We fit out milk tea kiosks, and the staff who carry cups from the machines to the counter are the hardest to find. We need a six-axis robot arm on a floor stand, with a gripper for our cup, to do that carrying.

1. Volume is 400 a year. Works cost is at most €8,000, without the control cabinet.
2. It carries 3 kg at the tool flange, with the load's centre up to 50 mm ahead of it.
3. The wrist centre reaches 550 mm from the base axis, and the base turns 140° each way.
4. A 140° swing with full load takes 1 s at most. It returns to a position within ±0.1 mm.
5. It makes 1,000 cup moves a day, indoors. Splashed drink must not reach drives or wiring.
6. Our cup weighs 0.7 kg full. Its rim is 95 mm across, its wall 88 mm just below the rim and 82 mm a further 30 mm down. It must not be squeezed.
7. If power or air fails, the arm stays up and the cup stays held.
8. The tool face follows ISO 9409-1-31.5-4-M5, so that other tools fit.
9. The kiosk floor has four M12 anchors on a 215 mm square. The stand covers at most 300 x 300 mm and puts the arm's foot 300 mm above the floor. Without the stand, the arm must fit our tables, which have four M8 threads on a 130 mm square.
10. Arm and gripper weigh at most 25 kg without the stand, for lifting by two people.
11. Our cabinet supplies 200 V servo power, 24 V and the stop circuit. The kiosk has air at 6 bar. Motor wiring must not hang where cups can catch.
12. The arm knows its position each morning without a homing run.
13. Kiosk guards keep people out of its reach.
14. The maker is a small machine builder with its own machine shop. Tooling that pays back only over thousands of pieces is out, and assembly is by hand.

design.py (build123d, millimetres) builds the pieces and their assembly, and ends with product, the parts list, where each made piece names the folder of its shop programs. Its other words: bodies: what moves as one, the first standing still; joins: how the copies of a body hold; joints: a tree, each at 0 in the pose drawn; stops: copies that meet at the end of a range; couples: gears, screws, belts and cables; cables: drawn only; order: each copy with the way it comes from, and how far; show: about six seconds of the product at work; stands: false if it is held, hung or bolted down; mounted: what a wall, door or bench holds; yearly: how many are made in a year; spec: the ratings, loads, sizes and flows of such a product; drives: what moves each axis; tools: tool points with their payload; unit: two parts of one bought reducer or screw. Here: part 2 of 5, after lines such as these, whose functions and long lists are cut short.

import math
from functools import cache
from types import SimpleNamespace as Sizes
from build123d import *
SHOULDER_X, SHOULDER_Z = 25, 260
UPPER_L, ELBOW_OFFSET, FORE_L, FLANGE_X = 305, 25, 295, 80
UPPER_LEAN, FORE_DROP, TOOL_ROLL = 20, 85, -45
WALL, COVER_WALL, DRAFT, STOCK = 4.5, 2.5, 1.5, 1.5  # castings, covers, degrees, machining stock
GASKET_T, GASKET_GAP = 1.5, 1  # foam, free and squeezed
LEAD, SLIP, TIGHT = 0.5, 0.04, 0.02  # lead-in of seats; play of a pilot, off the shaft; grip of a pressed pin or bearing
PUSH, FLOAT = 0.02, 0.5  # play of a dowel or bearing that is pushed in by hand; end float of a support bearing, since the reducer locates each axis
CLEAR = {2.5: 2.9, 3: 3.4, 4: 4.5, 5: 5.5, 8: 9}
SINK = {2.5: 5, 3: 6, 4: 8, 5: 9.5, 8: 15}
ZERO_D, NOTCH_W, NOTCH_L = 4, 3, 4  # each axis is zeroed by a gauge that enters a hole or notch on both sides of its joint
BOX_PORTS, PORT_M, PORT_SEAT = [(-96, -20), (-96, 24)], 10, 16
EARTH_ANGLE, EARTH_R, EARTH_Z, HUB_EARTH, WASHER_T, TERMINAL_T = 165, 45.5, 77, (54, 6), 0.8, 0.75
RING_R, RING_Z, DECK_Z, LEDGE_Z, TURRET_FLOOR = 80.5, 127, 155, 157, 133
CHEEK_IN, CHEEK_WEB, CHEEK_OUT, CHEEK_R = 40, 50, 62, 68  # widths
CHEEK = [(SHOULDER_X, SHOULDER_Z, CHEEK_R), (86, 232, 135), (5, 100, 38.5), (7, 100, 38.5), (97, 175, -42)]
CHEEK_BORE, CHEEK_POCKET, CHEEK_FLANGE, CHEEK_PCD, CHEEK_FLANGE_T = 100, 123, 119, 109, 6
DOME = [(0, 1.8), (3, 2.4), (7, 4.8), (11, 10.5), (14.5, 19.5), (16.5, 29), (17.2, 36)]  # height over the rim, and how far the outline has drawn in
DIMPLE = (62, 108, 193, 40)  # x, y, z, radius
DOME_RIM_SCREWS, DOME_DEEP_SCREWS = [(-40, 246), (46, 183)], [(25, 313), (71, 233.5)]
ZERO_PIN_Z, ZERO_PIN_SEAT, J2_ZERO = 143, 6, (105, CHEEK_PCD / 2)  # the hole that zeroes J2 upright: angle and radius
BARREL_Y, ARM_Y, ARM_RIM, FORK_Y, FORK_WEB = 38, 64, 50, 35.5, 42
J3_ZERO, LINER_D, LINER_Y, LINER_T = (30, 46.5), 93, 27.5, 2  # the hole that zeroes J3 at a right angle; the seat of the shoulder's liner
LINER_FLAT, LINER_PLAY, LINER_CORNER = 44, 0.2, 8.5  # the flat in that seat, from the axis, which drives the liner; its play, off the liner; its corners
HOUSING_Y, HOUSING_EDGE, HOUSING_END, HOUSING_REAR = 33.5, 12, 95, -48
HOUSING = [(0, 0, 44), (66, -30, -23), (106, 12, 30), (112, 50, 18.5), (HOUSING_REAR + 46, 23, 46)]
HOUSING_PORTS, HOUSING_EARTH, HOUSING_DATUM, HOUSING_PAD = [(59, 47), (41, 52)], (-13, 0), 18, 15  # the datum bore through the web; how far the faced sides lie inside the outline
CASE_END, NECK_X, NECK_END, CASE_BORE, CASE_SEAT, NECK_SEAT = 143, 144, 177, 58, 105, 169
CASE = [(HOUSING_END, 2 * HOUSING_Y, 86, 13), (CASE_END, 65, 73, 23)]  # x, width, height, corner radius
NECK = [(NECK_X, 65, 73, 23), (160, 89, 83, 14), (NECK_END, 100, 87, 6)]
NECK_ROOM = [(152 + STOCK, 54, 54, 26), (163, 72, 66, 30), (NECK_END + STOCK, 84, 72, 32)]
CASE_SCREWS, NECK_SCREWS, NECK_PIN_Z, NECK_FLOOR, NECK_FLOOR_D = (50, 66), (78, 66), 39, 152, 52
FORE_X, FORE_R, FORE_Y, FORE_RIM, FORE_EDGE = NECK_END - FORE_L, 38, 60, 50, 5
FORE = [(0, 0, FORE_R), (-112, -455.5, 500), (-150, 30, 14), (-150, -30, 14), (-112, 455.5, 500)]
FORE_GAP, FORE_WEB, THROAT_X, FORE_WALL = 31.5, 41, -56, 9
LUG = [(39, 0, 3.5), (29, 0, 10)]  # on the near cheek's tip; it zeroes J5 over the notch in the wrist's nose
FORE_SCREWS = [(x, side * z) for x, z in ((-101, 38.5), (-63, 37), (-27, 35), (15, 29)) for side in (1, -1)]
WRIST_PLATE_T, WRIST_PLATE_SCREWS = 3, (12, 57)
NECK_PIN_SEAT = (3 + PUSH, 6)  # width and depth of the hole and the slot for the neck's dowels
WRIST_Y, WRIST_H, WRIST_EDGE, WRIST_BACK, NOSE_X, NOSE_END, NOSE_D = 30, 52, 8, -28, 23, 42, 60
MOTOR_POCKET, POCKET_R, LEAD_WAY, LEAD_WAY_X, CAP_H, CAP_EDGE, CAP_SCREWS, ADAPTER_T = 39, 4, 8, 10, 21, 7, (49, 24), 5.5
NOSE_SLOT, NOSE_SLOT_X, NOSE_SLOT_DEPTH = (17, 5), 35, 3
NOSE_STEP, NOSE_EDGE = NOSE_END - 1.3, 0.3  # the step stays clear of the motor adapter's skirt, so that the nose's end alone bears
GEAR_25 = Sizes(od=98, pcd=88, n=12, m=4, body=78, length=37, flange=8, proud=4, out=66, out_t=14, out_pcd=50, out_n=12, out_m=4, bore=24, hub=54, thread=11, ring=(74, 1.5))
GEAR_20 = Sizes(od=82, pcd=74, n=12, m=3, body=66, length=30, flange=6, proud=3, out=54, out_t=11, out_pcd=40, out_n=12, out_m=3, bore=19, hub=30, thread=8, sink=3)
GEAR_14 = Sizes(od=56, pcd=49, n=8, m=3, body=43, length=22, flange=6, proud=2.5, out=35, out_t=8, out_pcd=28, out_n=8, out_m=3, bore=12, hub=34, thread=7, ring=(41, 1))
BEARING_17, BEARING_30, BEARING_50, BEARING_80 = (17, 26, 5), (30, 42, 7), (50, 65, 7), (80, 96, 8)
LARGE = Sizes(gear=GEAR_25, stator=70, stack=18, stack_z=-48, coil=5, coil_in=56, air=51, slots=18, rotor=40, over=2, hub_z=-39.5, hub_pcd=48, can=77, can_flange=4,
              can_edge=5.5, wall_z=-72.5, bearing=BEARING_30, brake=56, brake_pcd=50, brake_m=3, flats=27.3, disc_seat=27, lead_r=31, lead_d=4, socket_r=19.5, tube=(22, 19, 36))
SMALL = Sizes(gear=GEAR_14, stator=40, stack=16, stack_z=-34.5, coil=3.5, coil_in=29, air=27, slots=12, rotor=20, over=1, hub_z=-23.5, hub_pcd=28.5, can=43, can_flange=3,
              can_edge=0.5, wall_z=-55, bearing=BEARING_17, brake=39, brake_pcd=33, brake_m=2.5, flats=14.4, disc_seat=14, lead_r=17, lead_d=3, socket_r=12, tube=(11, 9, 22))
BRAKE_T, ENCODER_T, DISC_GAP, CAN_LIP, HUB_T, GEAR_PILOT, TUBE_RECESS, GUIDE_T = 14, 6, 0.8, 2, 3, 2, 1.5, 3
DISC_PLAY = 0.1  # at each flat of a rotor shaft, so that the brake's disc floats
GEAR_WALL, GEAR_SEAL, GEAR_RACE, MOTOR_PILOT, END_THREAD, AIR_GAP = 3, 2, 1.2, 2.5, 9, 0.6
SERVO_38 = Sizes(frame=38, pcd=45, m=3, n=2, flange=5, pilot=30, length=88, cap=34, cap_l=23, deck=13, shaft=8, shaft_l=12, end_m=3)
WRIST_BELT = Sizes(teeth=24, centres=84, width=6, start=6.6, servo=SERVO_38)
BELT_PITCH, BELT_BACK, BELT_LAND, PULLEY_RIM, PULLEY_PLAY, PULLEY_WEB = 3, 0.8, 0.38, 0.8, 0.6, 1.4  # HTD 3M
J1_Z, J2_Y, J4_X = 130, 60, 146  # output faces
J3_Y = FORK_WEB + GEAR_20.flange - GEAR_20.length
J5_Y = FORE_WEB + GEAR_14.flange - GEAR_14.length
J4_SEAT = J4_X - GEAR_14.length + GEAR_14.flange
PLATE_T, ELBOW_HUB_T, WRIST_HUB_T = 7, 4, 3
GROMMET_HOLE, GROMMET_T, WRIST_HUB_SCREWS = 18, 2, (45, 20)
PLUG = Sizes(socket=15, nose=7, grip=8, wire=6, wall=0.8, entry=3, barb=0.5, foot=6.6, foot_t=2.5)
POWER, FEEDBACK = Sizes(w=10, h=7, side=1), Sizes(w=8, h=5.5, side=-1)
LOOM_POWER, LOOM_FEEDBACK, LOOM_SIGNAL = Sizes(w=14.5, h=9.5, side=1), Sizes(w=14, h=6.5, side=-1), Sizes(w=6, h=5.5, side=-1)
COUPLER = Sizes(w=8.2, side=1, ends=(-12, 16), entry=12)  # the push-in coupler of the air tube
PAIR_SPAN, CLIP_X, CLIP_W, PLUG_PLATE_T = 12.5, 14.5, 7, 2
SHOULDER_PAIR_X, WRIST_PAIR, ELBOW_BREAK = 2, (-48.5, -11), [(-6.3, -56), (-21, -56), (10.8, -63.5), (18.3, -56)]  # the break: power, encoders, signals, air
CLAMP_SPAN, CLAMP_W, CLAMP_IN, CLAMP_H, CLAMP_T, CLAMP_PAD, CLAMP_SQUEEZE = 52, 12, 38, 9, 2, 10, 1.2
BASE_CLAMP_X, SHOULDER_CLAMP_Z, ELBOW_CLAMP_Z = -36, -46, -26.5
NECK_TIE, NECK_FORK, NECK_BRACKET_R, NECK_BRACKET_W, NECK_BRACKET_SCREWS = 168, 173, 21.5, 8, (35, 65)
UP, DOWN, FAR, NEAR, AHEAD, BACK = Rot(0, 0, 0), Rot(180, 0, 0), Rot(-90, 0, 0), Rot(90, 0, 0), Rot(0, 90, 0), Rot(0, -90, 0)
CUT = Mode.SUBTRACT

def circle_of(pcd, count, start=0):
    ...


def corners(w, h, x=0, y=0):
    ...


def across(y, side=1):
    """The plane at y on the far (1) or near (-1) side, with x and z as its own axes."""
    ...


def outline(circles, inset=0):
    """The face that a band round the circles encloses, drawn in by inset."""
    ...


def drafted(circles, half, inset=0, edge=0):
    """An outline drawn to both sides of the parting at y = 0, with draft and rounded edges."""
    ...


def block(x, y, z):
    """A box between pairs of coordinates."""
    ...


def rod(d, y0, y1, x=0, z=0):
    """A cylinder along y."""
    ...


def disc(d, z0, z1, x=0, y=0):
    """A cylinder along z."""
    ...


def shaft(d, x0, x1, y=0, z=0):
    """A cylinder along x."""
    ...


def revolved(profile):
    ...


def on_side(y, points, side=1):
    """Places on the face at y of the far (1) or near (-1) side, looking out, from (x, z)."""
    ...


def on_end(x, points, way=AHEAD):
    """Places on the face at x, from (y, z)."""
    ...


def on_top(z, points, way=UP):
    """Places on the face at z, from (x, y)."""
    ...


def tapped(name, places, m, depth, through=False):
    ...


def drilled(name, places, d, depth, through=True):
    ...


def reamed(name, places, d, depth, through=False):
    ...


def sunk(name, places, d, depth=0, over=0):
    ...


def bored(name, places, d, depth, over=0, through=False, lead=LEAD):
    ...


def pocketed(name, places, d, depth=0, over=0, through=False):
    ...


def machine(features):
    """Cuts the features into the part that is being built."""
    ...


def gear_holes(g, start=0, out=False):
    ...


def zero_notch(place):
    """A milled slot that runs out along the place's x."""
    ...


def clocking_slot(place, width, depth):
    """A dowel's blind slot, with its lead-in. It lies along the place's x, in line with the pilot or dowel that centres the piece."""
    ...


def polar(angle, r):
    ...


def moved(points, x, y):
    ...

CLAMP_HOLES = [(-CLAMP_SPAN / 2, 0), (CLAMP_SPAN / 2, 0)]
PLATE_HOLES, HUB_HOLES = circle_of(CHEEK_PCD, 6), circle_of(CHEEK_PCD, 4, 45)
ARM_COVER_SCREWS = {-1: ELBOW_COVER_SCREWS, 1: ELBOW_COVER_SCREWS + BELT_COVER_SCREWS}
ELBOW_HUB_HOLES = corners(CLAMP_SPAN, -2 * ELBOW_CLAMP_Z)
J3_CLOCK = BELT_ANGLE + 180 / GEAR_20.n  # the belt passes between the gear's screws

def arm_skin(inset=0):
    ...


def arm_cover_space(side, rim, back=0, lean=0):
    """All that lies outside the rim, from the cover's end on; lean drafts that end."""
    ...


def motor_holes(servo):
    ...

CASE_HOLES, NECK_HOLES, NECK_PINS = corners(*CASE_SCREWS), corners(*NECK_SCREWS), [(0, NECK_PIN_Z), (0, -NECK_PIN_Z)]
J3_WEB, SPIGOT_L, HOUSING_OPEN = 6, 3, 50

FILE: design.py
ELBOW_HOUSING_FEATURES = [
    pocketed("J3 gear pocket", on_side(HOUSING_Y, [(0, 0)]), GEAR_20.body + 2, HOUSING_Y - J3_Y - 2),
    bored("J3 output pilot", on_side(J3_Y + 2, [(0, 0)]), GEAR_20.out, 2),
    bored("datum bore", on_side(J3_Y, [(0, 0)]), HOUSING_DATUM, J3_WEB + STOCK, through=True),
    drilled("J3 output screws", on_side(J3_Y, gear_holes(GEAR_20, J3_CLOCK + FORE_DROP - UPPER_LEAN, True)), CLEAR[3], J3_WEB + STOCK),
    sunk("port seats", on_side(HOUSING_Y - 0.5, HOUSING_PORTS), PORT_SEAT, over=1),
    tapped("ports", on_side(HOUSING_Y - 0.5, HOUSING_PORTS), PORT_M, WALL + 2, True),
    bored("elbow bearing seat", on_side(HOUSING_Y, [(0, 0)], -1), BEARING_50[1] - TIGHT, BEARING_50[2]),
    pocketed("elbow bearing lip", on_side(HOUSING_Y - BEARING_50[2], [(0, 0)], -1), BEARING_50[1] - 4, 3, through=True),
    pocketed("screw seat", on_side(J3_WEB - J3_Y, [(0, 0)], -1), 50, over=2),
    tapped("earth screw", on_side(J3_WEB - J3_Y, [HOUSING_EARTH], -1), 4, J3_WEB, True),
    reamed("J3 zero hole", on_side(HOUSING_Y, polar(*J3_ZERO)), ZERO_D, 6),
    tapped("gear case screws", on_end(HOUSING_END, moved(CASE_HOLES, 0, ELBOW_OFFSET)), 4, 8),
    sunk("plug seat", on_end(HOUSING_REAR + 1, [(0, 23)], BACK), 15, over=2),
    tapped("cable pull plug", on_end(HOUSING_REAR + 1, [(0, 23)], BACK), 8, 9, True)]


def elbow_housing_outside():
    with BuildPart() as skin:
        add([drafted(HOUSING, HOUSING_Y, 0, HOUSING_EDGE), drafted(HOUSING, HOUSING_Y + STOCK, HOUSING_PAD)])
        extrude(Plane.XZ * Face(Wire.make_polygon(corners(100, 200, HOUSING_END + SPIGOT_L + STOCK + 50, 0))), 50, both=True, taper=-DRAFT, mode=CUT)
    return skin.part


def elbow_housing_room():
    with BuildPart() as room:
        add(drafted(HOUSING, HOUSING_Y - WALL, WALL, HOUSING_EDGE - WALL) & block((-99, HOUSING_END - 8), (-99, 99), (-99, 99)))
        add([rod(GEAR_20.body + 11, J3_Y - J3_WEB, 50), rod(48, J3_Y - J3_WEB - STOCK, 20), rod(BEARING_50[1] + 11, 3 + BEARING_50[2] - HOUSING_Y, -50)], mode=CUT)
        add([shaft(11, HOUSING_END - 14, HOUSING_END, y, z + ELBOW_OFFSET) for y, z in CASE_HOLES] + [shaft(16, HOUSING_REAR, HOUSING_REAR + 10, 0, 23)], mode=CUT)
        add(rod(11, HOUSING_Y - 11, 50, *polar(*J3_ZERO)[0]), mode=CUT)
        add([rod(GEAR_20.body + 2 - 2 * STOCK, J3_Y + 2 + STOCK, HOUSING_Y + 12), rod(HOUSING_DATUM - 2 * STOCK, 0, HOUSING_Y), rod(BEARING_50[1] - 4 - 2 * STOCK, -HOUSING_Y - 12, 0)])
        add(shaft(HOUSING_OPEN, HOUSING_END - 12, HOUSING_END + 20, 0, ELBOW_OFFSET))
    return room.part


def make_elbow_housing():
    with BuildPart() as housing:
        add(elbow_housing_outside())
        add(elbow_housing_room(), mode=CUT)
        add(block((-99, 130), (-HOUSING_Y, HOUSING_Y), (-99, 99)), mode=Mode.INTERSECT)  # faced: the gear side and the datum bore place the bearing's seat
        spigot = revolved([(0, -1), (CASE_BORE - SLIP, -1), (CASE_BORE - SLIP, SPIGOT_L, LEAD), (0, SPIGOT_L)])
        add(block((HOUSING_END, 130), (-99, 99), (-99, 99)) - Pos(HOUSING_END, 0, ELBOW_OFFSET) * AHEAD * spigot, mode=CUT)  # faced round its spigot
        machine(ELBOW_HOUSING_FEATURES)
    return housing.part


def lofted(rows, stock=0):
    """A body along the forearm's axis through rounded sections, run on by stock at both ends."""
    def beyond(end, next_row):
        return tuple(a + (a - b) * stock / abs(end[0] - next_row[0]) for a, b in zip(end, next_row))
    with BuildPart() as body:
        for x, w, h, r in [beyond(rows[0], rows[1]), *rows[1:-1], beyond(rows[-1], rows[-2])]:
            with BuildSketch(Plane.YZ.offset(x)):
                RectangleRounded(w, h, r)
        loft()
    return body.part


GEAR_CASE_FEATURES = [
    bored("module bore", on_end(HOUSING_END, [(0, 0)], BACK), CASE_BORE, J4_SEAT - HOUSING_END),
    bored("J4 gear seat", on_end(J4_SEAT, [(0, 0)], BACK), GEAR_14.body, CASE_END - J4_SEAT, through=True),
    tapped("J4 gear screws", on_end(CASE_END, gear_holes(GEAR_14)), 3, CASE_END - J4_SEAT, True),
    drilled("corner screws", on_end(HOUSING_END, CASE_HOLES, BACK), CLEAR[4], CASE_SEAT - HOUSING_END + 1)]
CASE_SCOOPS = list(zip(CASE_HOLES, corners(*[span + 16 for span in CASE_SCREWS])))  # from each screw out to its corner
CASE_NOTCH, NECK_NOTCH = (Pos(x, CASE[1][1] / 2 - 1, 0) * face * Rot(0, 0, 90) for x, face in ((CASE_END, AHEAD), (NECK_X, BACK)))  # they zero J4


def gear_case_room():
    wide, narrow = CASE_BORE - 2 * STOCK, GEAR_14.body - 2 * STOCK
    return AHEAD * revolved([(0, HOUSING_END - 14), (wide, HOUSING_END - 14), (wide, J4_SEAT - STOCK, 1), (narrow, J4_SEAT - STOCK), (narrow, CASE_END + 14), (0, CASE_END + 14)])


def make_gear_case():
    with BuildPart() as case:
        add(lofted(CASE, STOCK))
        add(gear_case_room(), mode=CUT)
        add(block((HOUSING_END, CASE_END), (-99, 99), (-99, 99)), mode=Mode.INTERSECT)  # faced
        with BuildSketch(Plane.YZ.offset(CASE_SEAT)):
            for start, end in CASE_SCOOPS:
                SlotArc(Edge.make_line(start, end), SINK[4])
        extrude(amount=CASE_END - CASE_SEAT, mode=CUT)
        add(zero_notch(CASE_NOTCH), mode=CUT)
        machine(GEAR_CASE_FEATURES)
    return case.part


NECK_FLOOR_PLACE, NECK_BRACKET_HOLES = Pos(NECK_FLOOR, 0, 0) * AHEAD, [polar(angle, NECK_BRACKET_R)[0] for angle in NECK_BRACKET_SCREWS]
NECK_FEATURES = [
    bored("J4 output pilot", on_end(NECK_X, [(0, 0)], BACK), GEAR_14.out, J4_X - NECK_X),
    drilled("cable way", on_end(J4_X, [(0, 0)], BACK), 16, NECK_FLOOR + STOCK - J4_X),
    drilled("J4 output screws", on_end(J4_X, gear_holes(GEAR_14, out=True), BACK), CLEAR[3], NECK_FLOOR + STOCK - J4_X),
    sunk("corner scoops", on_end(NECK_SEAT, NECK_HOLES, BACK), SINK[4], over=NECK_SEAT - NECK_X),
    pocketed("screw seat", [NECK_FLOOR_PLACE], NECK_FLOOR_D, over=2),
    tapped("tie bracket", [NECK_FLOOR_PLACE * at for at in on_top(0, NECK_BRACKET_HOLES)], 3, 5.3),
    drilled("corner screws", on_end(NECK_END, NECK_HOLES), CLEAR[4], NECK_END - NECK_SEAT + 1),
    reamed("dowels", on_end(NECK_END, NECK_PINS), 3 - TIGHT, 4.5)]


def make_neck():
    with BuildPart() as neck:
        add(lofted(NECK, STOCK))
        add(lofted(NECK_ROOM), mode=CUT)
        add(block((NECK_X, NECK_END), (-99, 99), (-99, 99)), mode=Mode.INTERSECT)  # faced
        add(zero_notch(NECK_NOTCH), mode=CUT)
        machine(NECK_FEATURES)
    return neck.part


# ================================================================ Forearm: the origin is the wrist's centre
WRIST_MOTOR_X = -WRIST_BELT.centres
WRIST_PLATE_HOLES, WRIST_HUB_HOLES = corners(*WRIST_PLATE_SCREWS, WRIST_MOTOR_X), corners(*WRIST_HUB_SCREWS)
WRIST_PADS = [(WRIST_MOTOR_X, side * WRIST_PLATE_SCREWS[1] / 2, WRIST_PLATE_SCREWS[0] + 12, 11) for side in (1, -1)]
NECK_PIN_SLOT = on_end(FORE_X, NECK_PINS, BACK)[1]
FOREARM_FEATURES = [
    tapped("J5 gear screws", on_side(FORE_WEB, gear_holes(GEAR_14)), 3, FORE_WEB - FORE_GAP, True),
    tapped("wrist hub screws", on_side(FORE_WEB, WRIST_HUB_HOLES, -1), 3, FORE_WEB - FORE_GAP, True),
    tapped("motor plate screws", on_side(FORE_WEB, WRIST_PLATE_HOLES), 3, 8, True),
    tapped("neck screws", on_end(FORE_X, NECK_HOLES, BACK), 4, 8.5),
    reamed("dowel", on_end(FORE_X, NECK_PINS[:1], BACK), *NECK_PIN_SEAT),
    reamed("J5 zero hole", on_side(FORE_RIM, [LUG[0][:2]], -1), NOTCH_W, FORE_RIM - FORE_GAP, True),
    *[f for side in (1, -1) for f in (
        pocketed("flange seat", on_side(FORE_WEB, [(0, 0)], side), GEAR_14.od + 1, over=FORE_RIM - FORE_WEB),
        bored("wrist bore", on_side(FORE_WEB, [(0, 0)], side), GEAR_14.body, FORE_WEB - FORE_GAP, through=True),
        tapped("cover screws", on_side(FORE_RIM, FORE_SCREWS, side), 3, 7))]]


def forearm_outside():
    with BuildPart() as skin:
        add(drafted(FORE, FORE_RIM + STOCK))
        extrude(Plane.XZ * outline(LUG, -FORE_RIM * math.tan(math.radians(DRAFT))), FORE_RIM + STOCK, dir=(0, -1, 0), taper=DRAFT)
        extrude(Plane.XZ * Face(Wire.make_polygon(corners(100, 200, FORE_X - 2 * STOCK - 50, 0))), 60, both=True, taper=-DRAFT, mode=CUT)
    return skin.part


def forearm_slot(grow=0):
    with BuildPart() as slot:
        with BuildSketch():
            with Locations((THROAT_X + 60, 0)):
                RectangleRounded(120 + 2 * grow, 2 * (FORE_GAP + grow), 3 + grow)
        extrude(amount=60, both=True)
    return slot.part


def forearm_room():
    pad = FORE_WEB + STOCK
    with BuildPart() as room:
        add(drafted(FORE, FORE_RIM + 12, WALL) & block((FORE_X + FORE_WALL, 99), (-99, 99), (-99, 99)))
        add([forearm_slot(WALL + 0.5), rod(GEAR_14.od, -FORE_WEB + 1, FORE_WEB - 1), rod(GEAR_14.od - 0.5, -pad, pad)], mode=CUT)
        add([rod(9, side * (FORE_GAP + 3), side * 70, x, z) for side in (1, -1) for x, z in FORE_SCREWS], mode=CUT)
        add([shaft(12, FORE_X, FORE_X + 14, y, z) for y, z in NECK_HOLES], mode=CUT)
        for x, z, length, width in WRIST_PADS:
            add(block((x - length / 2, x + length / 2), (FORE_WEB - 8, FORE_WEB - 1), (z, math.copysign(50, z))), mode=CUT)
            add(block((x - length / 2, x + length / 2), (FORE_WEB - 8, pad), (z - width / 2, z + width / 2)), mode=CUT)
        add(rod(GEAR_14.body - 2 * STOCK, -FORE_RIM, FORE_RIM))
        with BuildSketch(Plane.YZ.offset(FORE_X - 16)):
            RectangleRounded(78, 64, 28)
        extrude(amount=FORE_WALL + 20)
    return room.part


def make_forearm():
    with BuildPart() as forearm:
        add(forearm_outside())
        add(forearm_slot(), mode=CUT)
        add(forearm_room(), mode=CUT)
        add(block((FORE_X, 99), (-FORE_RIM, FORE_RIM), (-99, 99)), mode=Mode.INTERSECT)  # faced
        add([block((x - length / 2, x + length / 2), (FORE_WEB, FORE_WEB + 2), (z - width / 2, z + width / 2)) for x, z, length, width in WRIST_PADS], mode=CUT)
        add(clocking_slot(NECK_PIN_SLOT, *NECK_PIN_SEAT), mode=CUT)
        machine(FOREARM_FEATURES)
    return forearm.part


# ================================================================ Wrist: x runs toward the tool
J6_CLOCK, CAP_HOLES = 180 / GEAR_14.n, corners(*CAP_SCREWS)
J5_OUT_HOLES = gear_holes(GEAR_14, -FORE_DROP, True)
J5_SCREW_SEAT = J5_Y - 2.2
NOTCH_R = GEAR_14.od / 2 + NOTCH_W / 2 + 0.2
NOSE_NOTCH = Pos(NOSE_STEP, -NOTCH_R, 0) * AHEAD * Rot(0, 0, -90)
WRIST_BODY_FEATURES = [
    pocketed("J5 gear pocket", on_side(WRIST_Y, [(0, 0)]), GEAR_14.body + 1, WRIST_Y - J5_Y - 2),
    bored("J5 output pilot", on_side(J5_Y + 2, [(0, 0)]), GEAR_14.out, 2),
    drilled("J5 output screws", on_side(J5_Y, J5_OUT_HOLES), CLEAR[3], J5_Y - MOTOR_POCKET / 2),
    bored("wrist bearing seat", on_side(WRIST_Y, [(0, 0)], -1), BEARING_30[1] - TIGHT, BEARING_30[2]),
    pocketed("wrist bearing lip", on_side(WRIST_Y - BEARING_30[2], [(0, 0)], -1), BEARING_30[1] - 4, WRIST_Y - BEARING_30[2] - MOTOR_POCKET / 2 + POCKET_R, through=True),
    sunk("screw heads", on_side(-J5_SCREW_SEAT, J5_OUT_HOLES, -1), SINK[3], over=8),
    tapped("J6 gear screws", on_end(NOSE_END, gear_holes(GEAR_14, J6_CLOCK)), 3, 7),
    tapped("cap screws", on_end(WRIST_BACK, CAP_HOLES, BACK), 3, 7)]


def nose_slot():
    with BuildSketch() as slot:
        with Locations((NOSE_SLOT_X, 0)):
            SlotOverall(*NOSE_SLOT, rotation=90)
    return slot.face()


def make_wrist_body():
    with BuildPart() as wrist:
        with BuildSketch(Plane.YZ.offset(WRIST_BACK)):
            RectangleRounded(2 * WRIST_Y, WRIST_H, WRIST_EDGE)
        extrude(amount=NOSE_X - WRIST_BACK)
        add([AHEAD * revolved([(0, NOSE_X), (NOSE_D, NOSE_X), (NOSE_D, NOSE_STEP, NOSE_EDGE), (0, NOSE_STEP)]), shaft(GEAR_14.od - SLIP, NOSE_X, NOSE_END)])
        with BuildSketch(Plane.YZ.offset(WRIST_BACK)):
            RectangleRounded(MOTOR_POCKET, MOTOR_POCKET, POCKET_R + 0.5)
        extrude(amount=NOSE_END - WRIST_BACK, mode=CUT)
        add(shaft(LEAD_WAY, LEAD_WAY_X, NOSE_END, -MOTOR_POCKET / 2), mode=CUT)  # the motor's leads lie in it while the motor goes in
        add(zero_notch(NOSE_NOTCH), mode=CUT)
        extrude(across(NOSE_D / 2, -1) * nose_slot(), -NOSE_SLOT_DEPTH, mode=CUT)
        machine(WRIST_BODY_FEATURES)
    return wrist.part


# ================================================================ Covers: each is its outside less its room, with a well for each screw
# A collar under each screw bears on the casting and sets the gasket's squeeze. The gaskets keep drips out of the rims;
# the butt ends of the elbow and belt covers, the deck plate and the bottom plate are set in neutral silicone sealant.
# Until it has passed a splash test, the arm is rated IP30.
WELL_FLOOR, WELL, COLLAR = 2.5, {3: 6.2, 4: 7.8}, {3: 5.6, 4: 7}


def cone(d, taper, length, place):
    """A drafted pin that starts with diameter d at a place and runs along its z."""
    return place * Solid.make_cone(d / 2, d / 2 + length * math.tan(math.radians(taper)), length)


def wells(seats, m):
    return [cone(WELL[m], 1, 30, seat * Pos(0, 0, WELL_FLOOR)) for seat in seats]


def bosses(seats, m):
    return [cone(WELL[m] + 5, 1, 30, seat) for seat in seats]


def screw_holes(seats, m):
    return [seat * disc(CLEAR[m], -GASKET_GAP - 1, WELL_FLOOR + 1) for seat in seats]


def collars(seats, m):
    return [seat * disc(COLLAR[m], -GASKET_GAP, 0.5) for seat in seats]


def dome(side, wall=0):
    """The shoulder cover's outer body, or with wall the one inside it."""
    rim, rows = CHEEK_OUT + GASKET_GAP, []
    for k, (h, inset) in enumerate(DOME):
        (h0, i0), (h1, i1) = DOME[max(k - 1, 0)], DOME[min(k + 1, len(DOME) - 1)]
        normal = Vector(i1 - i0, h1 - h0).normalized()
        rows.append((h - wall * normal.X, inset + wall * normal.Y))
    x, y, z, r = DIMPLE
    with BuildPart() as body:
        loft([across(rim + h, side) * outline(CHEEK, inset) for h, inset in rows])
        split(bisect_by=Plane((0, side * rim, LEDGE_Z + 0.6 + wall), z_dir=(0, -side * 0.035, 1)))
        add(Pos(x, side * y, z) * Solid.make_sphere(r + wall), mode=CUT)
    return body.part


def shoulder_seats(side):
    return on_side(CHEEK_OUT + GASKET_GAP, DOME_RIM_SCREWS, side) + on_side(CHEEK_WEB + CHEEK_FLANGE_T, DOME_DEEP_SCREWS, side)


@cache
def shoulder_shell(side):
    seats, rim = shoulder_seats(side), CHEEK_OUT + GASKET_GAP
    posts = [boss & block((-99, 199), (0, side * (rim + 1)), (0, 400)) for boss in bosses(seats[2:], 4)] + collars(seats[:2], 4)
    return Sizes(body=dome(side), posts=posts, wells=wells(seats, 4), room=dome(side, COVER_WALL) - bosses(seats, 4), holes=screw_holes(seats, 4))


@cache
def elbow_shell(side):
    rim = ARM_RIM + GASKET_GAP
    seats = on_side(rim, ARM_COVER_SCREWS[side], side)
    return Sizes(seats=seats, body=arm_skin() & arm_cover_space(side, rim, 0.4, 3), posts=collars(seats, 3), wells=wells(seats, 3), room=arm_skin(COVER_WALL) - bosses(seats, 3), holes=screw_holes(seats, 3))


def scallops(seats, d, lift):
    """Wells that open to the cover's edge; each seat's x points that way."""
    with BuildSketch() as slot:
        with Locations((6, 0)):
            SlotCenterToCenter(12, d)
    notch = Solid.extrude_taper(slot.face(), (0, 0, CAP_H + 4), -1.5, flip_inner=False)
    return [seat * Pos(0, 0, lift) * notch for seat in seats]


def forearm_tray(wall=0):
    with BuildPart() as tray:
        add(drafted(FORE, FORE_Y - wall, wall) & block((-199, 99), (FORE_RIM + GASKET_GAP - wall, 99), (-99, 99)))
        split(bisect_by=Plane((FORE_X + 0.3 + wall, FORE_RIM, 0), z_dir=(1, -0.035, 0)))
        fillet([e for e in tray.edges() if e.bounding_box().size.Y > 5 and e.center().X < FORE_X + 5], FORE_EDGE + 1 - wall)
        fillet(tray.edges().group_by(Axis.Y)[-1], FORE_EDGE - wall)
    return tray.part


def tray_shell(tray, seats):
    return Sizes(seats=seats, body=tray(), posts=collars(seats, 3), wells=scallops(seats, WELL[3], WELL_FLOOR), room=tray(COVER_WALL) - scallops(seats, WELL[3] + 4.4, 0), holes=screw_holes(seats, 3))


@cache
def forearm_shell():
    return tray_shell(forearm_tray, [Pos(x, FORE_RIM + GASKET_GAP, z) * FAR * Rot(0, 0, -math.degrees(math.atan2(z, max(x, 0)))) for x, z in FORE_SCREWS])


def wrist_tray(wall=0):
    with BuildPart() as tray:
        with BuildSketch(Plane.XY.offset(-wall)):
            RectangleRounded(2 * (WRIST_Y - wall), WRIST_H - 2 * wall, WRIST_EDGE - wall)
        extrude(amount=CAP_H, taper=2)
        fillet(tray.edges().group_by(Axis.Z)[-1], CAP_EDGE - wall)
    return tray.part


@cache
def wrist_shell():
    return tray_shell(wrist_tray, [Pos(x, y) * Rot(0, 0, 0 if x > 0 else 180) for x, y in CAP_HOLES])


def moulded(shell):
    with BuildPart() as cover:
        add(shell.body)
        add(shell.room, mode=CUT)
        add(shell.posts)
        add(shell.wells, mode=CUT)
        add(shell.holes, mode=CUT)
    return cover.part


@cache
def make_near_shoulder_cover():
    return moulded(shoulder_shell(-1))


def make_far_shoulder_cover():
    with BuildPart() as cover:
        add(make_near_shoulder_cover())
        mirror(about=Plane.XZ, mode=Mode.REPLACE)
    return cover.part


@cache
def make_elbow_cover():
    return moulded(elbow_shell(-1))


@cache
def make_belt_cover():
    return moulded(elbow_shell(1))


@cache
def make_forearm_cover():
    return moulded(forearm_shell())


def make_wrist_cap():
    return moulded(wrist_shell())


def gasket(cover, rim, seats, m=3, notched=False):
    """The outline of a cover's rim, which lies in the plane rim, cut from sheet with holes or notches for the collars."""
    r = COLLAR[m] / 2 + 0.2
    room = [disc(2 * r, -GASKET_T, GASKET_T)] + [block((0, 8), (-r, r), (-GASKET_T, GASKET_T))] * notched
    face = max((f for f in cover.faces().filter_by(rim) if abs(rim.to_local_coords(f.center()).Z) < 0.01), key=lambda f: f.area)
    with BuildPart() as sheet:
        extrude(rim.location.inverse() * face, GASKET_T, dir=(0, 0, 1))
        add([rim.location.inverse() * seat * tool for seat in seats for tool in room], mode=CUT)
    return sheet.part


def make_shoulder_gasket():
    return gasket(make_near_shoulder_cover(), across(CHEEK_OUT + GASKET_GAP, -1), shoulder_seats(-1)[:2], 4)


def make_elbow_gasket():
    return gasket(make_elbow_cover(), across(ARM_RIM + GASKET_GAP, -1), elbow_shell(-1).seats)


def make_belt_gasket():
    return gasket(make_belt_cover(), across(ARM_RIM + GASKET_GAP), elbow_shell(1).seats)


def make_forearm_gasket():
    return gasket(make_forearm_cover(), across(FORE_RIM + GASKET_GAP), forearm_shell().seats, notched=True)


def make_wrist_gasket():
    return gasket(make_wrist_cap(), Plane.XY, wrist_shell().seats)


# ================================================================ Reducers, bought: housing, output, input and lip seal but for J6
# They are of the flat, short-cup series in sizes 25, 20 and 14, which carries a third less than the long one: its lengths and ratings hold here.
# Their maker supplies them with a hollow, a shaft or a motor input, and turns and drills the flanges to order. Teeth and rollers aren't drawn
def gear_race(g):
    """Where the crossed rollers run."""
    return -(g.proud + GEAR_SEAL + g.out_t) / 2


def gear_housing(g, pilot=0, groove=False, sink=0):
    rear, seal, race, bore, hub = -g.length, (g.out + g.body) / 2, gear_race(g), g.out + 0.1, g.hub + 0.1
    profile = [(hub, rear)] + [(pilot - 4, rear), (pilot - 4, rear - GEAR_PILOT), (pilot - SLIP, rear - GEAR_PILOT, 0.3), (pilot - SLIP, rear)] * bool(pilot)
    if groove:
        d, cord = g.ring
        profile += [(d - 0.4 * cord, rear), (d - 0.4 * cord, rear + 0.8 * cord), (d + 2.4 * cord, rear + 0.8 * cord), (d + 2.4 * cord, rear)]
    profile += [(g.od - SLIP, rear, LEAD), (g.od - SLIP, rear + g.flange, 0.3), (g.body - SLIP, rear + g.flange), (g.body - SLIP, -g.proud, LEAD), (seal, -g.proud),
                (seal, -g.proud - GEAR_SEAL), (bore, -g.proud - GEAR_SEAL), (bore, race + GEAR_RACE), (bore + 2 * GEAR_RACE, race), (bore, race - GEAR_RACE),
                (bore, rear + GEAR_WALL), (hub, rear + GEAR_WALL), (hub, rear + 2.05), (hub + 2, rear + 2.05), (hub + 2, rear + 0.95), (hub, rear + 0.95)]
    with BuildPart() as housing:
        add(revolved(profile))
        machine([drilled("flange screws", on_top(rear + g.flange, gear_holes(g)), CLEAR[g.m], g.flange)])
        if sink:  # the heads lie flush, below the belt's edge
            machine([sunk("screw heads", on_top(rear, gear_holes(g), DOWN), SINK[g.m], sink)])
    return housing.part


def output_holes(g):
    return [tapped("output screws", on_top(0, gear_holes(g, out=True)), g.out_m, g.thread)]


def gear_output(g, recess):
    """The output bearing's inner ring, with the flexible cup."""
    d, race, mouth = g.out - SLIP, gear_race(g), GEAR_WALL + 0.2 - g.length
    with BuildPart() as output:
        add(revolved([(g.bore + 3.1, -g.out_t), (g.out - 1.2, -g.out_t), (g.out - 1.2, mouth), (d, mouth), (d, race - GEAR_RACE), (d + 2 * GEAR_RACE, race), (d, race + GEAR_RACE),
                      (d, 0, 0.3), (recess, 0), (recess, -TUBE_RECESS), (g.bore + 3.1, -TUBE_RECESS)]))
        machine(output_holes(g))
    return output.part


def gear_seal(g):
    seal = (g.out + g.body) / 2
    return revolved([(seal, -g.proud), (seal, -g.proud - GEAR_SEAL), (seal - 1.5, -g.proud - GEAR_SEAL), (seal - 1.5, -g.proud - 0.8), (g.out, -g.proud - 1.4), (g.out, -g.proud - 0.8), (g.out + 1, -g.proud)])


def wave_generator(g, end):
    """The input, with the end that its drive needs."""
    rear, low, top = -g.length, GEAR_WALL + 0.05 - g.length, GEAR_WALL + g.flange - g.length
    return revolved([(g.bore, -2), (g.bore + 3, -2), (g.bore + 3, top), (g.out - 1.4, top), (g.out - 1.4, low), (g.hub, low), (g.hub, rear + 2), (g.hub + 2, rear + 2),
                     (g.hub + 2, rear + 1), (g.hub, rear + 1), *end])


def flat(servo, z0, z1):
    """What the driving flat takes from a motor's shaft or a reducer's."""
    return block((0.4 * servo.shaft, servo.shaft), (-servo.shaft, servo.shaft), (z0, z1))


def flatted_bore(servo, z0, z1):
    return disc(servo.shaft, z0, z1) - Pos(0.01, 0, 0) * flat(servo, z0, z1)


def hub_holes(m):
    return [tapped("rotor shaft screws", on_top(m.hub_z, circle_of(m.hub_pcd, 6), DOWN), 3, 6)]


def flanged_input(m):
    with BuildPart() as wave:
        add(wave_generator(m.gear, [(m.gear.hub, m.hub_z, 0.3), (m.bearing[0], m.hub_z, 0.3), (m.bearing[0], m.hub_z + 2), (m.gear.bore, m.hub_z + 2)]))
        machine(hub_holes(m))
    return wave.part

def stub_holes(g, servo):
    return [tapped("pulley screw", on_top(g.flange - g.length - servo.shaft_l, [(0, 0)], DOWN), servo.end_m, END_THREAD)]


def stub_input(g, servo):
    tip, d = g.flange - g.length - servo.shaft_l, servo.shaft - 0.02
    with BuildPart() as wave:
        add(wave_generator(g, [(g.hub, -g.length), (d, -g.length), (d, tip, 0.3), (0, tip), (0, -g.out_t - 2), (g.bore, -g.out_t - 2)]))
        add(flat(servo, tip, -g.length), mode=CUT)
        machine(stub_holes(g, servo))
    return wave.part


J6_SHAFT_END = SERVO_38.shaft_l - GEAR_14.length - ADAPTER_T


def make_j6_input():
    with BuildPart() as wave:
        add(wave_generator(GEAR_14, [(GEAR_14.hub, SMALL.hub_z, 0.3), (0, SMALL.hub_z), (0, J6_SHAFT_END + PULLEY_WEB), (GEAR_14.bore, J6_SHAFT_END + PULLEY_WEB)]))
        add([flatted_bore(SERVO_38, SMALL.hub_z, J6_SHAFT_END), disc(CLEAR[3], J6_SHAFT_END, 0)], mode=CUT)
    return wave.part


# ================================================================ Joint modules of J1, J2 and J4, in their reducer's coordinates
def can_end(m):
    return m.wall_z - m.bearing[2] - FLOAT - CAN_LIP


def module_end(m):
    return can_end(m) - BRAKE_T - ENCODER_T


def brake_holes(m):
    return circle_of(m.brake_pcd, 3, 60)


def lead_hole(m):
    return [(m.lead_r, 0)]


def brake_lead(m):
    return m.brake / 2 - 2.5, 5


def disc_shoulder(m):
    return can_end(m) - BRAKE_T - DISC_GAP


def can_profile(m):
    top, end, seat, lip, od = -m.gear.length, can_end(m), m.stack_z - m.stack, m.bearing[1] - 4, m.gear.od - SLIP
    return [(m.stator, top, 0.3), (od, top, 0.3), (od, top - m.can_flange, LEAD), (m.can, top - m.can_flange), (m.can, end, m.can_edge), (lip, end, 0.3),
            (lip, end + CAN_LIP), (m.bearing[1], end + CAN_LIP), (m.bearing[1], m.wall_z, 0.3), (m.stator - 2, m.wall_z), (m.stator - 2, seat), (m.stator, seat)]


def can_holes(m):
    wall = m.wall_z - can_end(m)
    return [drilled("gear screws", on_top(-m.gear.length, gear_holes(m.gear)), CLEAR[m.gear.m], m.can_flange),
            tapped("brake screws", on_top(can_end(m), brake_holes(m), DOWN), m.brake_m, wall, True), drilled("stator leads", on_top(can_end(m), lead_hole(m), DOWN), m.lead_d, wall)]


def turned_piece(profile, holes=()):
    with BuildPart() as piece:
        add(revolved(profile))
        machine(holes)
    return piece.part


def make_large_motor_can():
    return turned_piece(can_profile(LARGE), can_holes(LARGE))


def make_small_motor_can():
    return turned_piece(can_profile(SMALL), can_holes(SMALL))


def rotor_shaft_profile(m):
    d, back, start, end, seat = m.bearing[0], m.hub_z - HUB_T, m.stack_z + m.over, m.stack_z - m.stack - m.over, m.rotor - SLIP
    tail = module_end(m) + FLOAT
    step = [(seat, end, 0.3), (d + 3, end), (d + 3, m.wall_z)] if m.rotor > d + 3 else [(seat, m.wall_z, 0.3)]
    return [(m.gear.bore, m.hub_z + 1.5, 0.3), (d - SLIP, m.hub_z + 1.5, 0.3), (d - SLIP, m.hub_z), (m.gear.hub, m.hub_z), (m.gear.hub, back, 0.3), (m.rotor + 2, back), (m.rotor + 2, start),
            (seat, start), *step, (d + TIGHT, m.wall_z), (d + TIGHT, can_end(m) + 1), (d - 0.2, can_end(m)), (d - 0.2, disc_shoulder(m)),
            (m.disc_seat - SLIP, disc_shoulder(m)), (m.disc_seat - SLIP, tail, 0.3), (m.gear.bore, tail, 0.3)]


def rotor_shaft_holes(m):
    return [drilled("flange screws", on_top(m.hub_z, circle_of(m.hub_pcd, 6)), CLEAR[3], HUB_T)]


def shaft_flats(m, play=0):
    """The two flats that drive the brake's disc."""
    return [block((side * (m.flats / 2 + play), side * 40), (-20, 20), (module_end(m), can_end(m) - 1.5)) for side in (1, -1)]


def rotor_shaft(m):
    with BuildPart() as spindle:
        add(revolved(rotor_shaft_profile(m)))
        add(shaft_flats(m), mode=CUT)
        machine(rotor_shaft_holes(m))
    return spindle.part


def make_large_rotor_shaft():
    return rotor_shaft(LARGE)


def make_small_rotor_shaft():
    return rotor_shaft(SMALL)


def tube_profile(m):
    od, bore, flange = m.tube
    return [(bore, 0, LEAD), (flange - 0.2, 0), (flange - 0.2, -TUBE_RECESS), (od, -TUBE_RECESS), (od, module_end(m) - GUIDE_T - 1, 0.3), (bore, module_end(m) - GUIDE_T - 1, 0.3)]


def make_j1_cable_tube():
    return turned_piece(tube_profile(LARGE))


def make_j4_cable_tube():
    return turned_piece(tube_profile(SMALL))


def foot_hole(c):
    return Pos(-PLUG.socket / 4, c.side * (c.w + PLUG.foot) / 2)


def pair(frame):
    """A motor's two sockets, side by side: power, encoder."""
    return [frame * Pos(0, c.side * PAIR_SPAN / 2) for c in (POWER, FEEDBACK)]


def feet(sockets, kinds=(POWER, FEEDBACK)):
    return [at * foot_hole(c) for at, c in zip(sockets, kinds)]


def guide_sockets(m):
    """They lie between the brake's screws, and look away from the leads."""
    return [Rot(0, 0, -120 * c.side) * Pos(m.socket_r, 0, GUIDE_T) * Rot(0, 0, -90 * c.side) * Pos(PLUG.socket / 4, 0) for c in (POWER, FEEDBACK)]


def end_plate_holes(m, sockets, more=()):
    return [drilled("brake screws", on_top(GUIDE_T, brake_holes(m)), CLEAR[m.brake_m], GUIDE_T), tapped("sockets", [*feet(sockets), *more], 3, GUIDE_T, True)]


def end_plate(m, holes, bore=0, notches=()):
    """It lies on the encoder, under the brake screws, with an ear for each socket's foot."""
    with BuildPart() as plate:
        with BuildSketch():
            Circle(m.brake / 2)
            with Locations((m.brake / 2, 0)):
                Rectangle(12, m.brake, mode=CUT)  # a flat that clears the leads
            with Locations(*[tuple(at.position)[:2] for at in holes[1].places]):
                Circle(3.7)
            if bore:
                Circle(bore / 2, mode=CUT)
            for notch in notches:
                with Locations(notch):
                    Circle(4.5, mode=CUT)
        extrude(amount=GUIDE_T)
        machine(holes)
    return plate.part


def tube_guide(m):
    """It keeps the cable tube's free end off the spinning shaft."""
    return end_plate(m, end_plate_holes(m, guide_sockets(m)), m.tube[0] + 0.3)


SHOULDER_PAIR = Pos(SHOULDER_PAIR_X, 0, GUIDE_T) * Rot(0, 0, 180)
SHOULDER_PLATE_HOLES = end_plate_holes(LARGE, pair(SHOULDER_PAIR), [SHOULDER_PAIR * Pos(CLIP_X, 0)])


def make_shoulder_plug_plate():
    return end_plate(LARGE, SHOULDER_PLATE_HOLES, notches=[(-LARGE.brake / 2, side * 8.5) for side in (1, -1)])  # J2's looms bend through the notches into their clip


def make_large_tube_guide():
    return tube_guide(LARGE)


def make_small_tube_guide():
    return tube_guide(SMALL)


def ring(outer, inner, z0, z1):
    return disc(outer, z0, z1) - disc(inner, z0, z1)


def radial_slots(count, r0, r1, width, z0, z1):
    return [Rot(0, 0, k * 360 / count) * block((r0, r1), (-width / 2, width / 2), (z0, z1)) for k in range(count)]


def stator(m):
    with BuildPart() as stack:
        add(ring(m.stator - SLIP, m.air, m.stack_z - m.stack, m.stack_z))
        add(radial_slots(m.slots, 0, m.air / 2 + 1, 1.2, m.stack_z - m.stack, m.stack_z), mode=CUT)
    return stack.part


def windings(m):
    with BuildPart() as coils:
        for z, way in ((m.stack_z, 1), (m.stack_z - m.stack, -1)):
            add(revolved([(m.coil_in, z), (m.stator - 4, z), (m.stator - 4, z + way * m.coil, 1), (m.coil_in, z + way * m.coil, 1)]))
            add(radial_slots(m.slots, 0, m.stator / 2, 1, z + way * 1.2, z + way * m.coil), mode=CUT)
    return coils.part


def rotor(m):
    low, top, r = m.stack_z - m.stack - m.over, m.stack_z + m.over, m.air / 2 - AIR_GAP
    with BuildPart() as magnets:
        add(ring(2 * r, m.rotor, low, top))
        add(radial_slots(m.slots + 2, r - 1.5, r + 1, 0.5, low, top), mode=CUT)
    return magnets.part


def module_ring(m, profile, notches=()):
    """A brake's or encoder's fixed ring, with its screw holes and the notches for the leads that pass it."""
    with BuildPart() as body:
        add(revolved(profile))
        add([disc(CLEAR[m.brake_m], 0, module_end(m), x, y) for x, y in brake_holes(m)], mode=CUT)
        add([block((x - d / 2, 50), (y - d / 2, y + d / 2), (0, module_end(m))) for x, y, d in ((m.lead_r, 0, m.lead_d), *notches)], mode=CUT)
    return body.part


def disc_d(m):
    return m.brake_pcd - m.brake_m - 2.5


def brake(m):
    """Its spigots centre it in the can, and the encoder on it."""
    z, end, room, bore, lip = can_end(m), can_end(m) - BRAKE_T, disc_d(m) + 0.6, m.bearing[0] + 1, m.bearing[1] - 4 - SLIP
    return module_ring(m, [(lip - 3, z + 1.5), (lip, z + 1.5, 0.3), (lip, z), (m.brake, z), (m.brake, z - 5.2), (m.brake - 1, z - 5.2), (m.brake - 1, z - 7), (m.brake, z - 7), (m.brake, end, LEAD),
                           (room - SLIP, end), (room - SLIP, end - 1, 0.3), (room - 2.6, end - 1), (room - 2.6, end), (bore, end), (bore, z - 5.1), (room, z - 5.1), (room, z - 1.9), (lip - 3, z - 1.9)])


def encoder(m):
    z, end, room = can_end(m) - BRAKE_T, module_end(m), disc_d(m) + 0.6
    return module_ring(m, [(room, z), (m.brake, z), (m.brake, end), (m.bearing[0] + 1, end), (m.bearing[0] + 1, end + 1.6), (room, end + 1.6)], [(*brake_lead(m), 2.4)])


def brake_disc(m):
    z0, z1 = can_end(m) - 2, can_end(m) - 5
    with BuildPart() as plate:
        add(disc(disc_d(m), z0, z1))
        add(disc(m.bearing[0] - 0.16, z0, z1) - shaft_flats(m, DISC_PLAY), mode=CUT)
    return plate.part


def encoder_disc(m):
    """Its hub is bonded on the shaft's end, against the shoulder that sets the air gap."""
    top, face, tail = disc_shoulder(m), module_end(m) + 1.6 + DISC_GAP, module_end(m) + FLOAT
    return revolved([(m.disc_seat, top), (disc_d(m) - 3, top), (disc_d(m) - 3, face), (m.bearing[0], face), (m.bearing[0], tail), (m.disc_seat, tail)])


# ================================================================ Thin ball bearings, bought; they stand on z = 0
# Greased for life: the outer ring carries a seal on each side, sunk by its own thickness. The motors' bearings are 2RZ, whose seals stay clear of the inner ring;
# the joints' support bearings are 2RS, whose seals rub on it.
RACE_SEAL, RACE_SEAL_GAP = 0.3, 0.2


def bearing_ring(size, outer, gap=RACE_SEAL_GAP):
    d, od, b = size
    pitch, ball = (d + od) / 2, (od - d) / 4
    inside, outside = (pitch + 0.6 * ball, od) if outer else (d, pitch - 0.6 * ball)
    with BuildPart() as race:
        with BuildSketch(Plane.XZ):
            with Locations(((inside + outside) / 4, b / 2)):
                Rectangle((outside - inside) / 2, b)
            chamfer(vertices(), 0.2)
            with Locations((pitch / 2, b / 2)):
                Circle(0.52 * ball, mode=CUT)
            if outer:
                with Locations((inside / 2, 1.5 * RACE_SEAL), (inside / 2, b - 1.5 * RACE_SEAL)):
                    Rectangle(inside - pitch - gap, RACE_SEAL, align=(Align.MAX, Align.CENTER))
        revolve(axis=Axis.Z)
    return race.part


def bearing_balls(size):
    d, od, b = size
    pitch, ball = (d + od) / 2, (od - d) / 4
    with BuildPart() as balls:
        add(ring(pitch + 0.35 * ball, pitch - 0.35 * ball, b / 2 - 0.2 * ball, b / 2 + 0.6 * ball))
        with Locations((0, 0, b / 2)), PolarLocations(pitch / 2, round(1.5 * pitch / ball)):
            Sphere(ball / 2)
    return balls.part


# ================================================================ Servo motors, pulleys and belts, bought; a motor's shaft points along z from its face
def servo_room(s, play):
    return revolved([(0, MOTOR_PILOT + 1), (s.shaft - 0.02 + 2 * play, MOTOR_PILOT + 1), (s.shaft - 0.02 + 2 * play, play - 10), (s.frame / 2 + 2 * play, play - 10), (s.frame / 2 + 2 * play, -s.length / 2 - play),
                     (s.shaft + 2 * play, -s.length / 2 - play), (s.shaft + 2 * play, 8 - s.length - play), (0, 8 - s.length - play)])


def servo_sockets(s):
    """Power and encoder, on a flat of the end cap."""
    return [Pos(-2, s.deck, s.cap_l - s.length - back) * FAR for back in (6, 16.5)]


def servo_case(s, leads=False):
    with BuildPart() as case:
        with BuildSketch():
            RectangleRounded(s.frame, s.frame, 4)
        extrude(amount=-s.flange)
        with BuildSketch(Plane.XY.offset(-s.flange)):
            Rectangle(s.frame, s.frame)
            with PolarLocations(s.pcd / 2 + 10, 4, 45):
                SlotCenterToCenter(20, SINK[s.m] + 0.5, mode=CUT)
        extrude(amount=s.flange + s.cap_l - s.length)
        add(revolved([(0, MOTOR_PILOT), (s.pilot - SLIP, MOTOR_PILOT, 0.3), (s.pilot - SLIP, -1), (s.cap, -s.flange), (s.cap, -s.length, 1.5), (0, -s.length)]))
        add(servo_room(s, 0.05), mode=CUT)
        if leads:
            add(shaft(11, s.frame / 2 - 3, s.frame, 0, -NOSE_END), mode=CUT)  # the outlet, in which the leads are potted
        else:
            add(block((-s.frame, s.frame), (s.deck, s.frame), (-s.length, s.cap_l - s.length)), mode=CUT)
            add([at * socket(c, foot=False) for at, c in zip(servo_sockets(s), (POWER, FEEDBACK))])
        machine([drilled("screws", on_top(0, motor_holes(s)), CLEAR[s.m], s.flange)])
    return case.part


def servo_shaft_holes(s):
    return [tapped("end screw", on_top(s.shaft_l, [(0, 0)]), s.end_m, END_THREAD)]


def servo_shaft(s):
    with BuildPart() as spindle:
        add([servo_room(s, 0), revolved([(0, 0), (s.shaft - 0.02, 0), (s.shaft - 0.02, s.shaft_l, 0.3), (0, s.shaft_l)])])
        add(flat(s, MOTOR_PILOT + 0.5, s.shaft_l), mode=CUT)
        machine(servo_shaft_holes(s))
    return spindle.part


def pitch_r(drive):
    return drive.teeth * BELT_PITCH / (2 * math.pi)


def set_screw_holes(drive):
    r, flat_r = pitch_r(drive) - BELT_LAND, 0.4 * drive.servo.shaft
    return [tapped("set screw", on_end(r, [(0, (drive.start + drive.servo.shaft_l) / 2)]), 3, r - flat_r, True)]


def pulley(drive, rims=2):  # a stock pulley that its supplier bores to order, with the flat and the web for the end screw
    """HTD 3M, with a set screw on the flat of its bore; it stands where it sits on its motor. The reducer's has one rim, so that the belt slides on."""
    s, r, low = drive.servo, pitch_r(drive) - BELT_LAND, drive.start + PULLEY_RIM
    top, web = low + drive.width + PULLEY_PLAY, drive.servo.shaft_l + PULLEY_WEB
    with BuildSketch() as groove:
        Polygon((0.3, 1), (-1.28, 0.92), (-1.28, -0.92), (0.3, -1), align=None)
        fillet(groove.vertices().sort_by(Axis.X)[:2], 0.88)
    with BuildPart() as wheel:
        with BuildSketch(Plane.XY.offset(low)):
            Circle(r)
            with PolarLocations(r, drive.teeth, 90 - 180 / drive.teeth):
                add(groove.sketch, mode=CUT)
        extrude(amount=top - low)
        add([disc(2 * r + 4, drive.start, low), disc(2 * r + 4, top, top + PULLEY_RIM)][:rims])
        add([flatted_bore(s, 0, s.shaft_l), disc(CLEAR[s.end_m], 0, web), disc(SINK[s.end_m] + 2, web, top + PULLEY_RIM)], mode=CUT)
        add(revolved([(0, drive.start), (s.shaft + 2 * LEAD, drive.start), (s.shaft - 2, drive.start + LEAD + 1), (0, drive.start + LEAD + 1)]), mode=CUT)
        machine(set_screw_holes(drive))
    return wheel.part


def belt(drive):
    """Round two equal pulleys, the first at the origin and the second on x."""
    r, c, half = pitch_r(drive), drive.centres, [(0.354, 1.148), (0.653, 0.944), (0.877, 0.553), (1.1, 0)]

    def point(s, h):  # s along the loop, h outside the pitch line
        side, s = divmod(s, c + math.pi * r)
        x, y = (s, r + h) if s < c else (c + (r + h) * math.sin((s - c) / r), (r + h) * math.cos((s - c) / r))
        return (c - x, -y) if side else (x, y)
    tooth = [(-u, depth) for u, depth in half[::-1]] + half
    with BuildPart() as loop:
        with BuildSketch(Plane.XY.offset(drive.start + PULLEY_RIM + PULLEY_PLAY / 2)):
            with Locations((c / 2, 0)):
                SlotCenterToCenter(c, 2 * (r + BELT_BACK))
            teeth = range(drive.teeth + 2 * c // BELT_PITCH)
            Polygon(*[point((k + 0.5) * BELT_PITCH + u, -BELT_LAND - depth) for k in teeth for u, depth in tooth][::-1], align=None, mode=CUT)
        extrude(amount=drive.width)
    return loop.part


# ================================================================ Turned plates and hubs: z is the distance from the arm's middle
FLANGE_TOP, CROWN_D = CHEEK_WEB + CHEEK_FLANGE_T, 88
DEEP_HOLES = moved(DOME_DEEP_SCREWS, -SHOULDER_X, -SHOULDER_Z)
SHOULDER_CLAMP_HOLES = moved(CLAMP_HOLES, 0, SHOULDER_CLAMP_Z)
CHEEK_SEAT = [(CHEEK_BORE - SLIP, CHEEK_WEB - 6, LEAD), (CHEEK_BORE - SLIP, CHEEK_WEB), (CHEEK_FLANGE, CHEEK_WEB, LEAD), (CHEEK_FLANGE, FLANGE_TOP, LEAD)]
OUTPUT_PLATE = [(GEAR_25.body + 2, CHEEK_WEB - 6, LEAD), *CHEEK_SEAT, (CROWN_D, FLANGE_TOP), (CROWN_D, J2_Y + PLATE_T, 3), (30, J2_Y + PLATE_T, LEAD), (30, J2_Y), (GEAR_25.out, J2_Y),
                (GEAR_25.out, J2_Y - 3, LEAD), (GEAR_25.body + 2, J2_Y - 3)]
OUTPUT_PLATE_HOLES = [drilled("flange screws", on_top(FLANGE_TOP, PLATE_HOLES), CLEAR[5], CHEEK_FLANGE_T),
                      drilled("output screws", on_top(J2_Y + PLATE_T, gear_holes(GEAR_25, out=True)), CLEAR[4], PLATE_T),
                      tapped("cover screws", on_top(FLANGE_TOP, [(x, -z) for x, z in DEEP_HOLES]), 4, CHEEK_FLANGE_T, True),
                      drilled("way for the zero gauge", on_top(FLANGE_TOP, [(x, -z) for x, z in polar(*J2_ZERO)]), CLEAR[5], CHEEK_FLANGE_T)]


def hub_profile(bearing, y, bore, seat, grommet=False):
    """A hollow journal for a bearing whose outer face lies at y; seat is its pilot and flange."""
    d, _, b = bearing
    mouth = [(bore, y - b + GROMMET_T), (GROMMET_HOLE, y - b + GROMMET_T), (GROMMET_HOLE, y - b)] if grommet else [(bore, y - b, LEAD)]
    return [*mouth, (d - PUSH, y - b, LEAD), (d - PUSH, y + FLOAT), (d + 3, y + FLOAT), (d + 3, seat[0][1]), *seat, (bore, seat[-1][1], 2)]


def hub_seat(g, gap, web, t):
    return [(g.body - SLIP, gap + 0.5, LEAD), (g.body - SLIP, web), (g.od, web, 0.3), (g.od, web + t, LEAD)]


SHOULDER_BORE = 74
SHOULDER_HUB = hub_profile(BEARING_80, BARREL_Y, SHOULDER_BORE, CHEEK_SEAT)
SHOULDER_HUB_HOLES = [drilled("flange screws", on_top(FLANGE_TOP, HUB_HOLES), CLEAR[5], CHEEK_FLANGE_T), tapped("cover screws", on_top(FLANGE_TOP, DEEP_HOLES), 4, CHEEK_FLANGE_T, True),
                      tapped("clamp screws", on_top(FLANGE_TOP, SHOULDER_CLAMP_HOLES), 3, CHEEK_FLANGE_T, True), tapped("earth screw", on_top(FLANGE_TOP, [HUB_EARTH]), 4, CHEEK_FLANGE_T, True)]
ELBOW_HUB = hub_profile(BEARING_50, HOUSING_Y, 40, hub_seat(GEAR_20, FORK_Y, FORK_WEB, ELBOW_HUB_T))
ELBOW_HUB_DRILLING = [drilled("flange screws", on_top(FORK_WEB + ELBOW_HUB_T, ELBOW_HUB_HOLES), CLEAR[3], ELBOW_HUB_T)]
WRIST_HUB = hub_profile(BEARING_30, WRIST_Y, 23, hub_seat(GEAR_14, FORE_GAP, FORE_WEB, WRIST_HUB_T), True)
WRIST_HUB_DRILLING = [drilled("flange screws", on_top(FORE_WEB + WRIST_HUB_T, WRIST_HUB_HOLES), CLEAR[3], WRIST_HUB_T)]


def make_shoulder_output_plate():
    return turned_piece(OUTPUT_PLATE, OUTPUT_PLATE_HOLES)


def make_shoulder_hub():
    return turned_piece(SHOULDER_HUB, SHOULDER_HUB_HOLES)


def make_elbow_hub():
    return turned_piece(ELBOW_HUB, ELBOW_HUB_DRILLING)


def make_wrist_hub():
    return turned_piece(WRIST_HUB, WRIST_HUB_DRILLING)


# The flat on its flange turns the liner with the upper arm inside the shoulder hub, and its window takes the harness along, so that no cable slides on the hub.
# J2's own looms go in with the rest, turn back under its rim and come out of a second window, so that nothing which turns lies outside the hub's bore.
LINER_OD, LINER_BORE, LINER_RIM, LINER_END = SHOULDER_BORE - 1, SHOULDER_BORE - 4, 37, 42
LINER_WINDOWS = [(99, 27), (180, 8), (0, 4)]  # middle and half angle: the harness, J2's looms, the J2 stator's lead
SHOULDER_LINER = [(LINER_BORE, LINER_Y, 1.5), (LINER_D + 0.08, LINER_Y, 0.3), (LINER_D + 0.08, LINER_Y + LINER_T), (LINER_OD, LINER_Y + LINER_T), (LINER_OD, LINER_END, LEAD),
                  (LARGE.brake + 1.5, LINER_END), (LARGE.brake + 1.5, LINER_RIM, 1), (LINER_BORE, LINER_RIM)]


def liner_windows():
    r = LINER_BORE / 2 - 0.2 - 7
    with BuildSketch() as windows:
        for angle, half in LINER_WINDOWS:
            SlotArc(CenterArc((0, 0), r, angle - half, 2 * half, mode=Mode.PRIVATE), 14)
    return windows.faces()


def make_shoulder_liner():
    with BuildPart() as liner:
        add(revolved(SHOULDER_LINER))
        split(bisect_by=Plane.XZ.offset(LINER_FLAT - LINER_PLAY), keep=Keep.BOTTOM)
        for window in liner_windows():
            extrude(Pos(0, 0, LINER_RIM) * window, LINER_END - LINER_RIM, dir=(0, 0, 1), mode=CUT)
    return liner.part


# The plug plates lie on the hubs' flanges, under two of their screws.
LOOM = (LOOM_POWER, LOOM_FEEDBACK, LOOM_SIGNAL, COUPLER)
ELBOW_SOCKETS = on_top(PLUG_PLATE_T, ELBOW_BREAK, Rot(0, 0, -90))
WRIST_PAIR_PLACE = Pos(*WRIST_PAIR, PLUG_PLATE_T)
ELBOW_PLUG_HOLES = [tapped("sockets", feet(ELBOW_SOCKETS, LOOM), 3, PLUG_PLATE_T, True)]
WRIST_PLUG_HOLES = [tapped("sockets and clip", [*feet(pair(WRIST_PAIR_PLACE)), WRIST_PAIR_PLACE * Pos(CLIP_X, 0)], 3, PLUG_PLATE_T, True)]


def patch(x, y, r):
    """A rounded rectangle between pairs of coordinates."""
    with BuildSketch() as area:
        with Locations((sum(x) / 2, sum(y) / 2)):
            RectangleRounded(x[1] - x[0], y[1] - y[0], r)
    return area.face()


def plug_plate(areas, screws, holes):
    with BuildPart() as plate:
        with BuildSketch():
            add([patch(x, y, 4) for x, y in areas])
            with Locations(*screws):
                Circle(CLEAR[3] / 2, mode=CUT)
        extrude(amount=PLUG_PLATE_T)
        machine(holes)
    return plate.part


def make_elbow_plug_plate():
    _, (left, low), (x, end), _ = ELBOW_BREAK
    top = ELBOW_CLAMP_Z + CLAMP_W / 2
    return plug_plate([((left - 14.5, CLAMP_SPAN / 2 + 4.5), (low, top)), ((x - 10.5, x + 4), (end, top))], ELBOW_HUB_HOLES[2:], ELBOW_PLUG_HOLES)


def make_wrist_plug_plate():
    x, y = WRIST_HUB_HOLES[1]
    return plug_plate([((WRIST_PAIR[0] - PLUG.socket, x + 4.5), (WRIST_PAIR[1] - 17.5, y + 4.5))], WRIST_HUB_HOLES[1:3], WRIST_PLUG_HOLES)
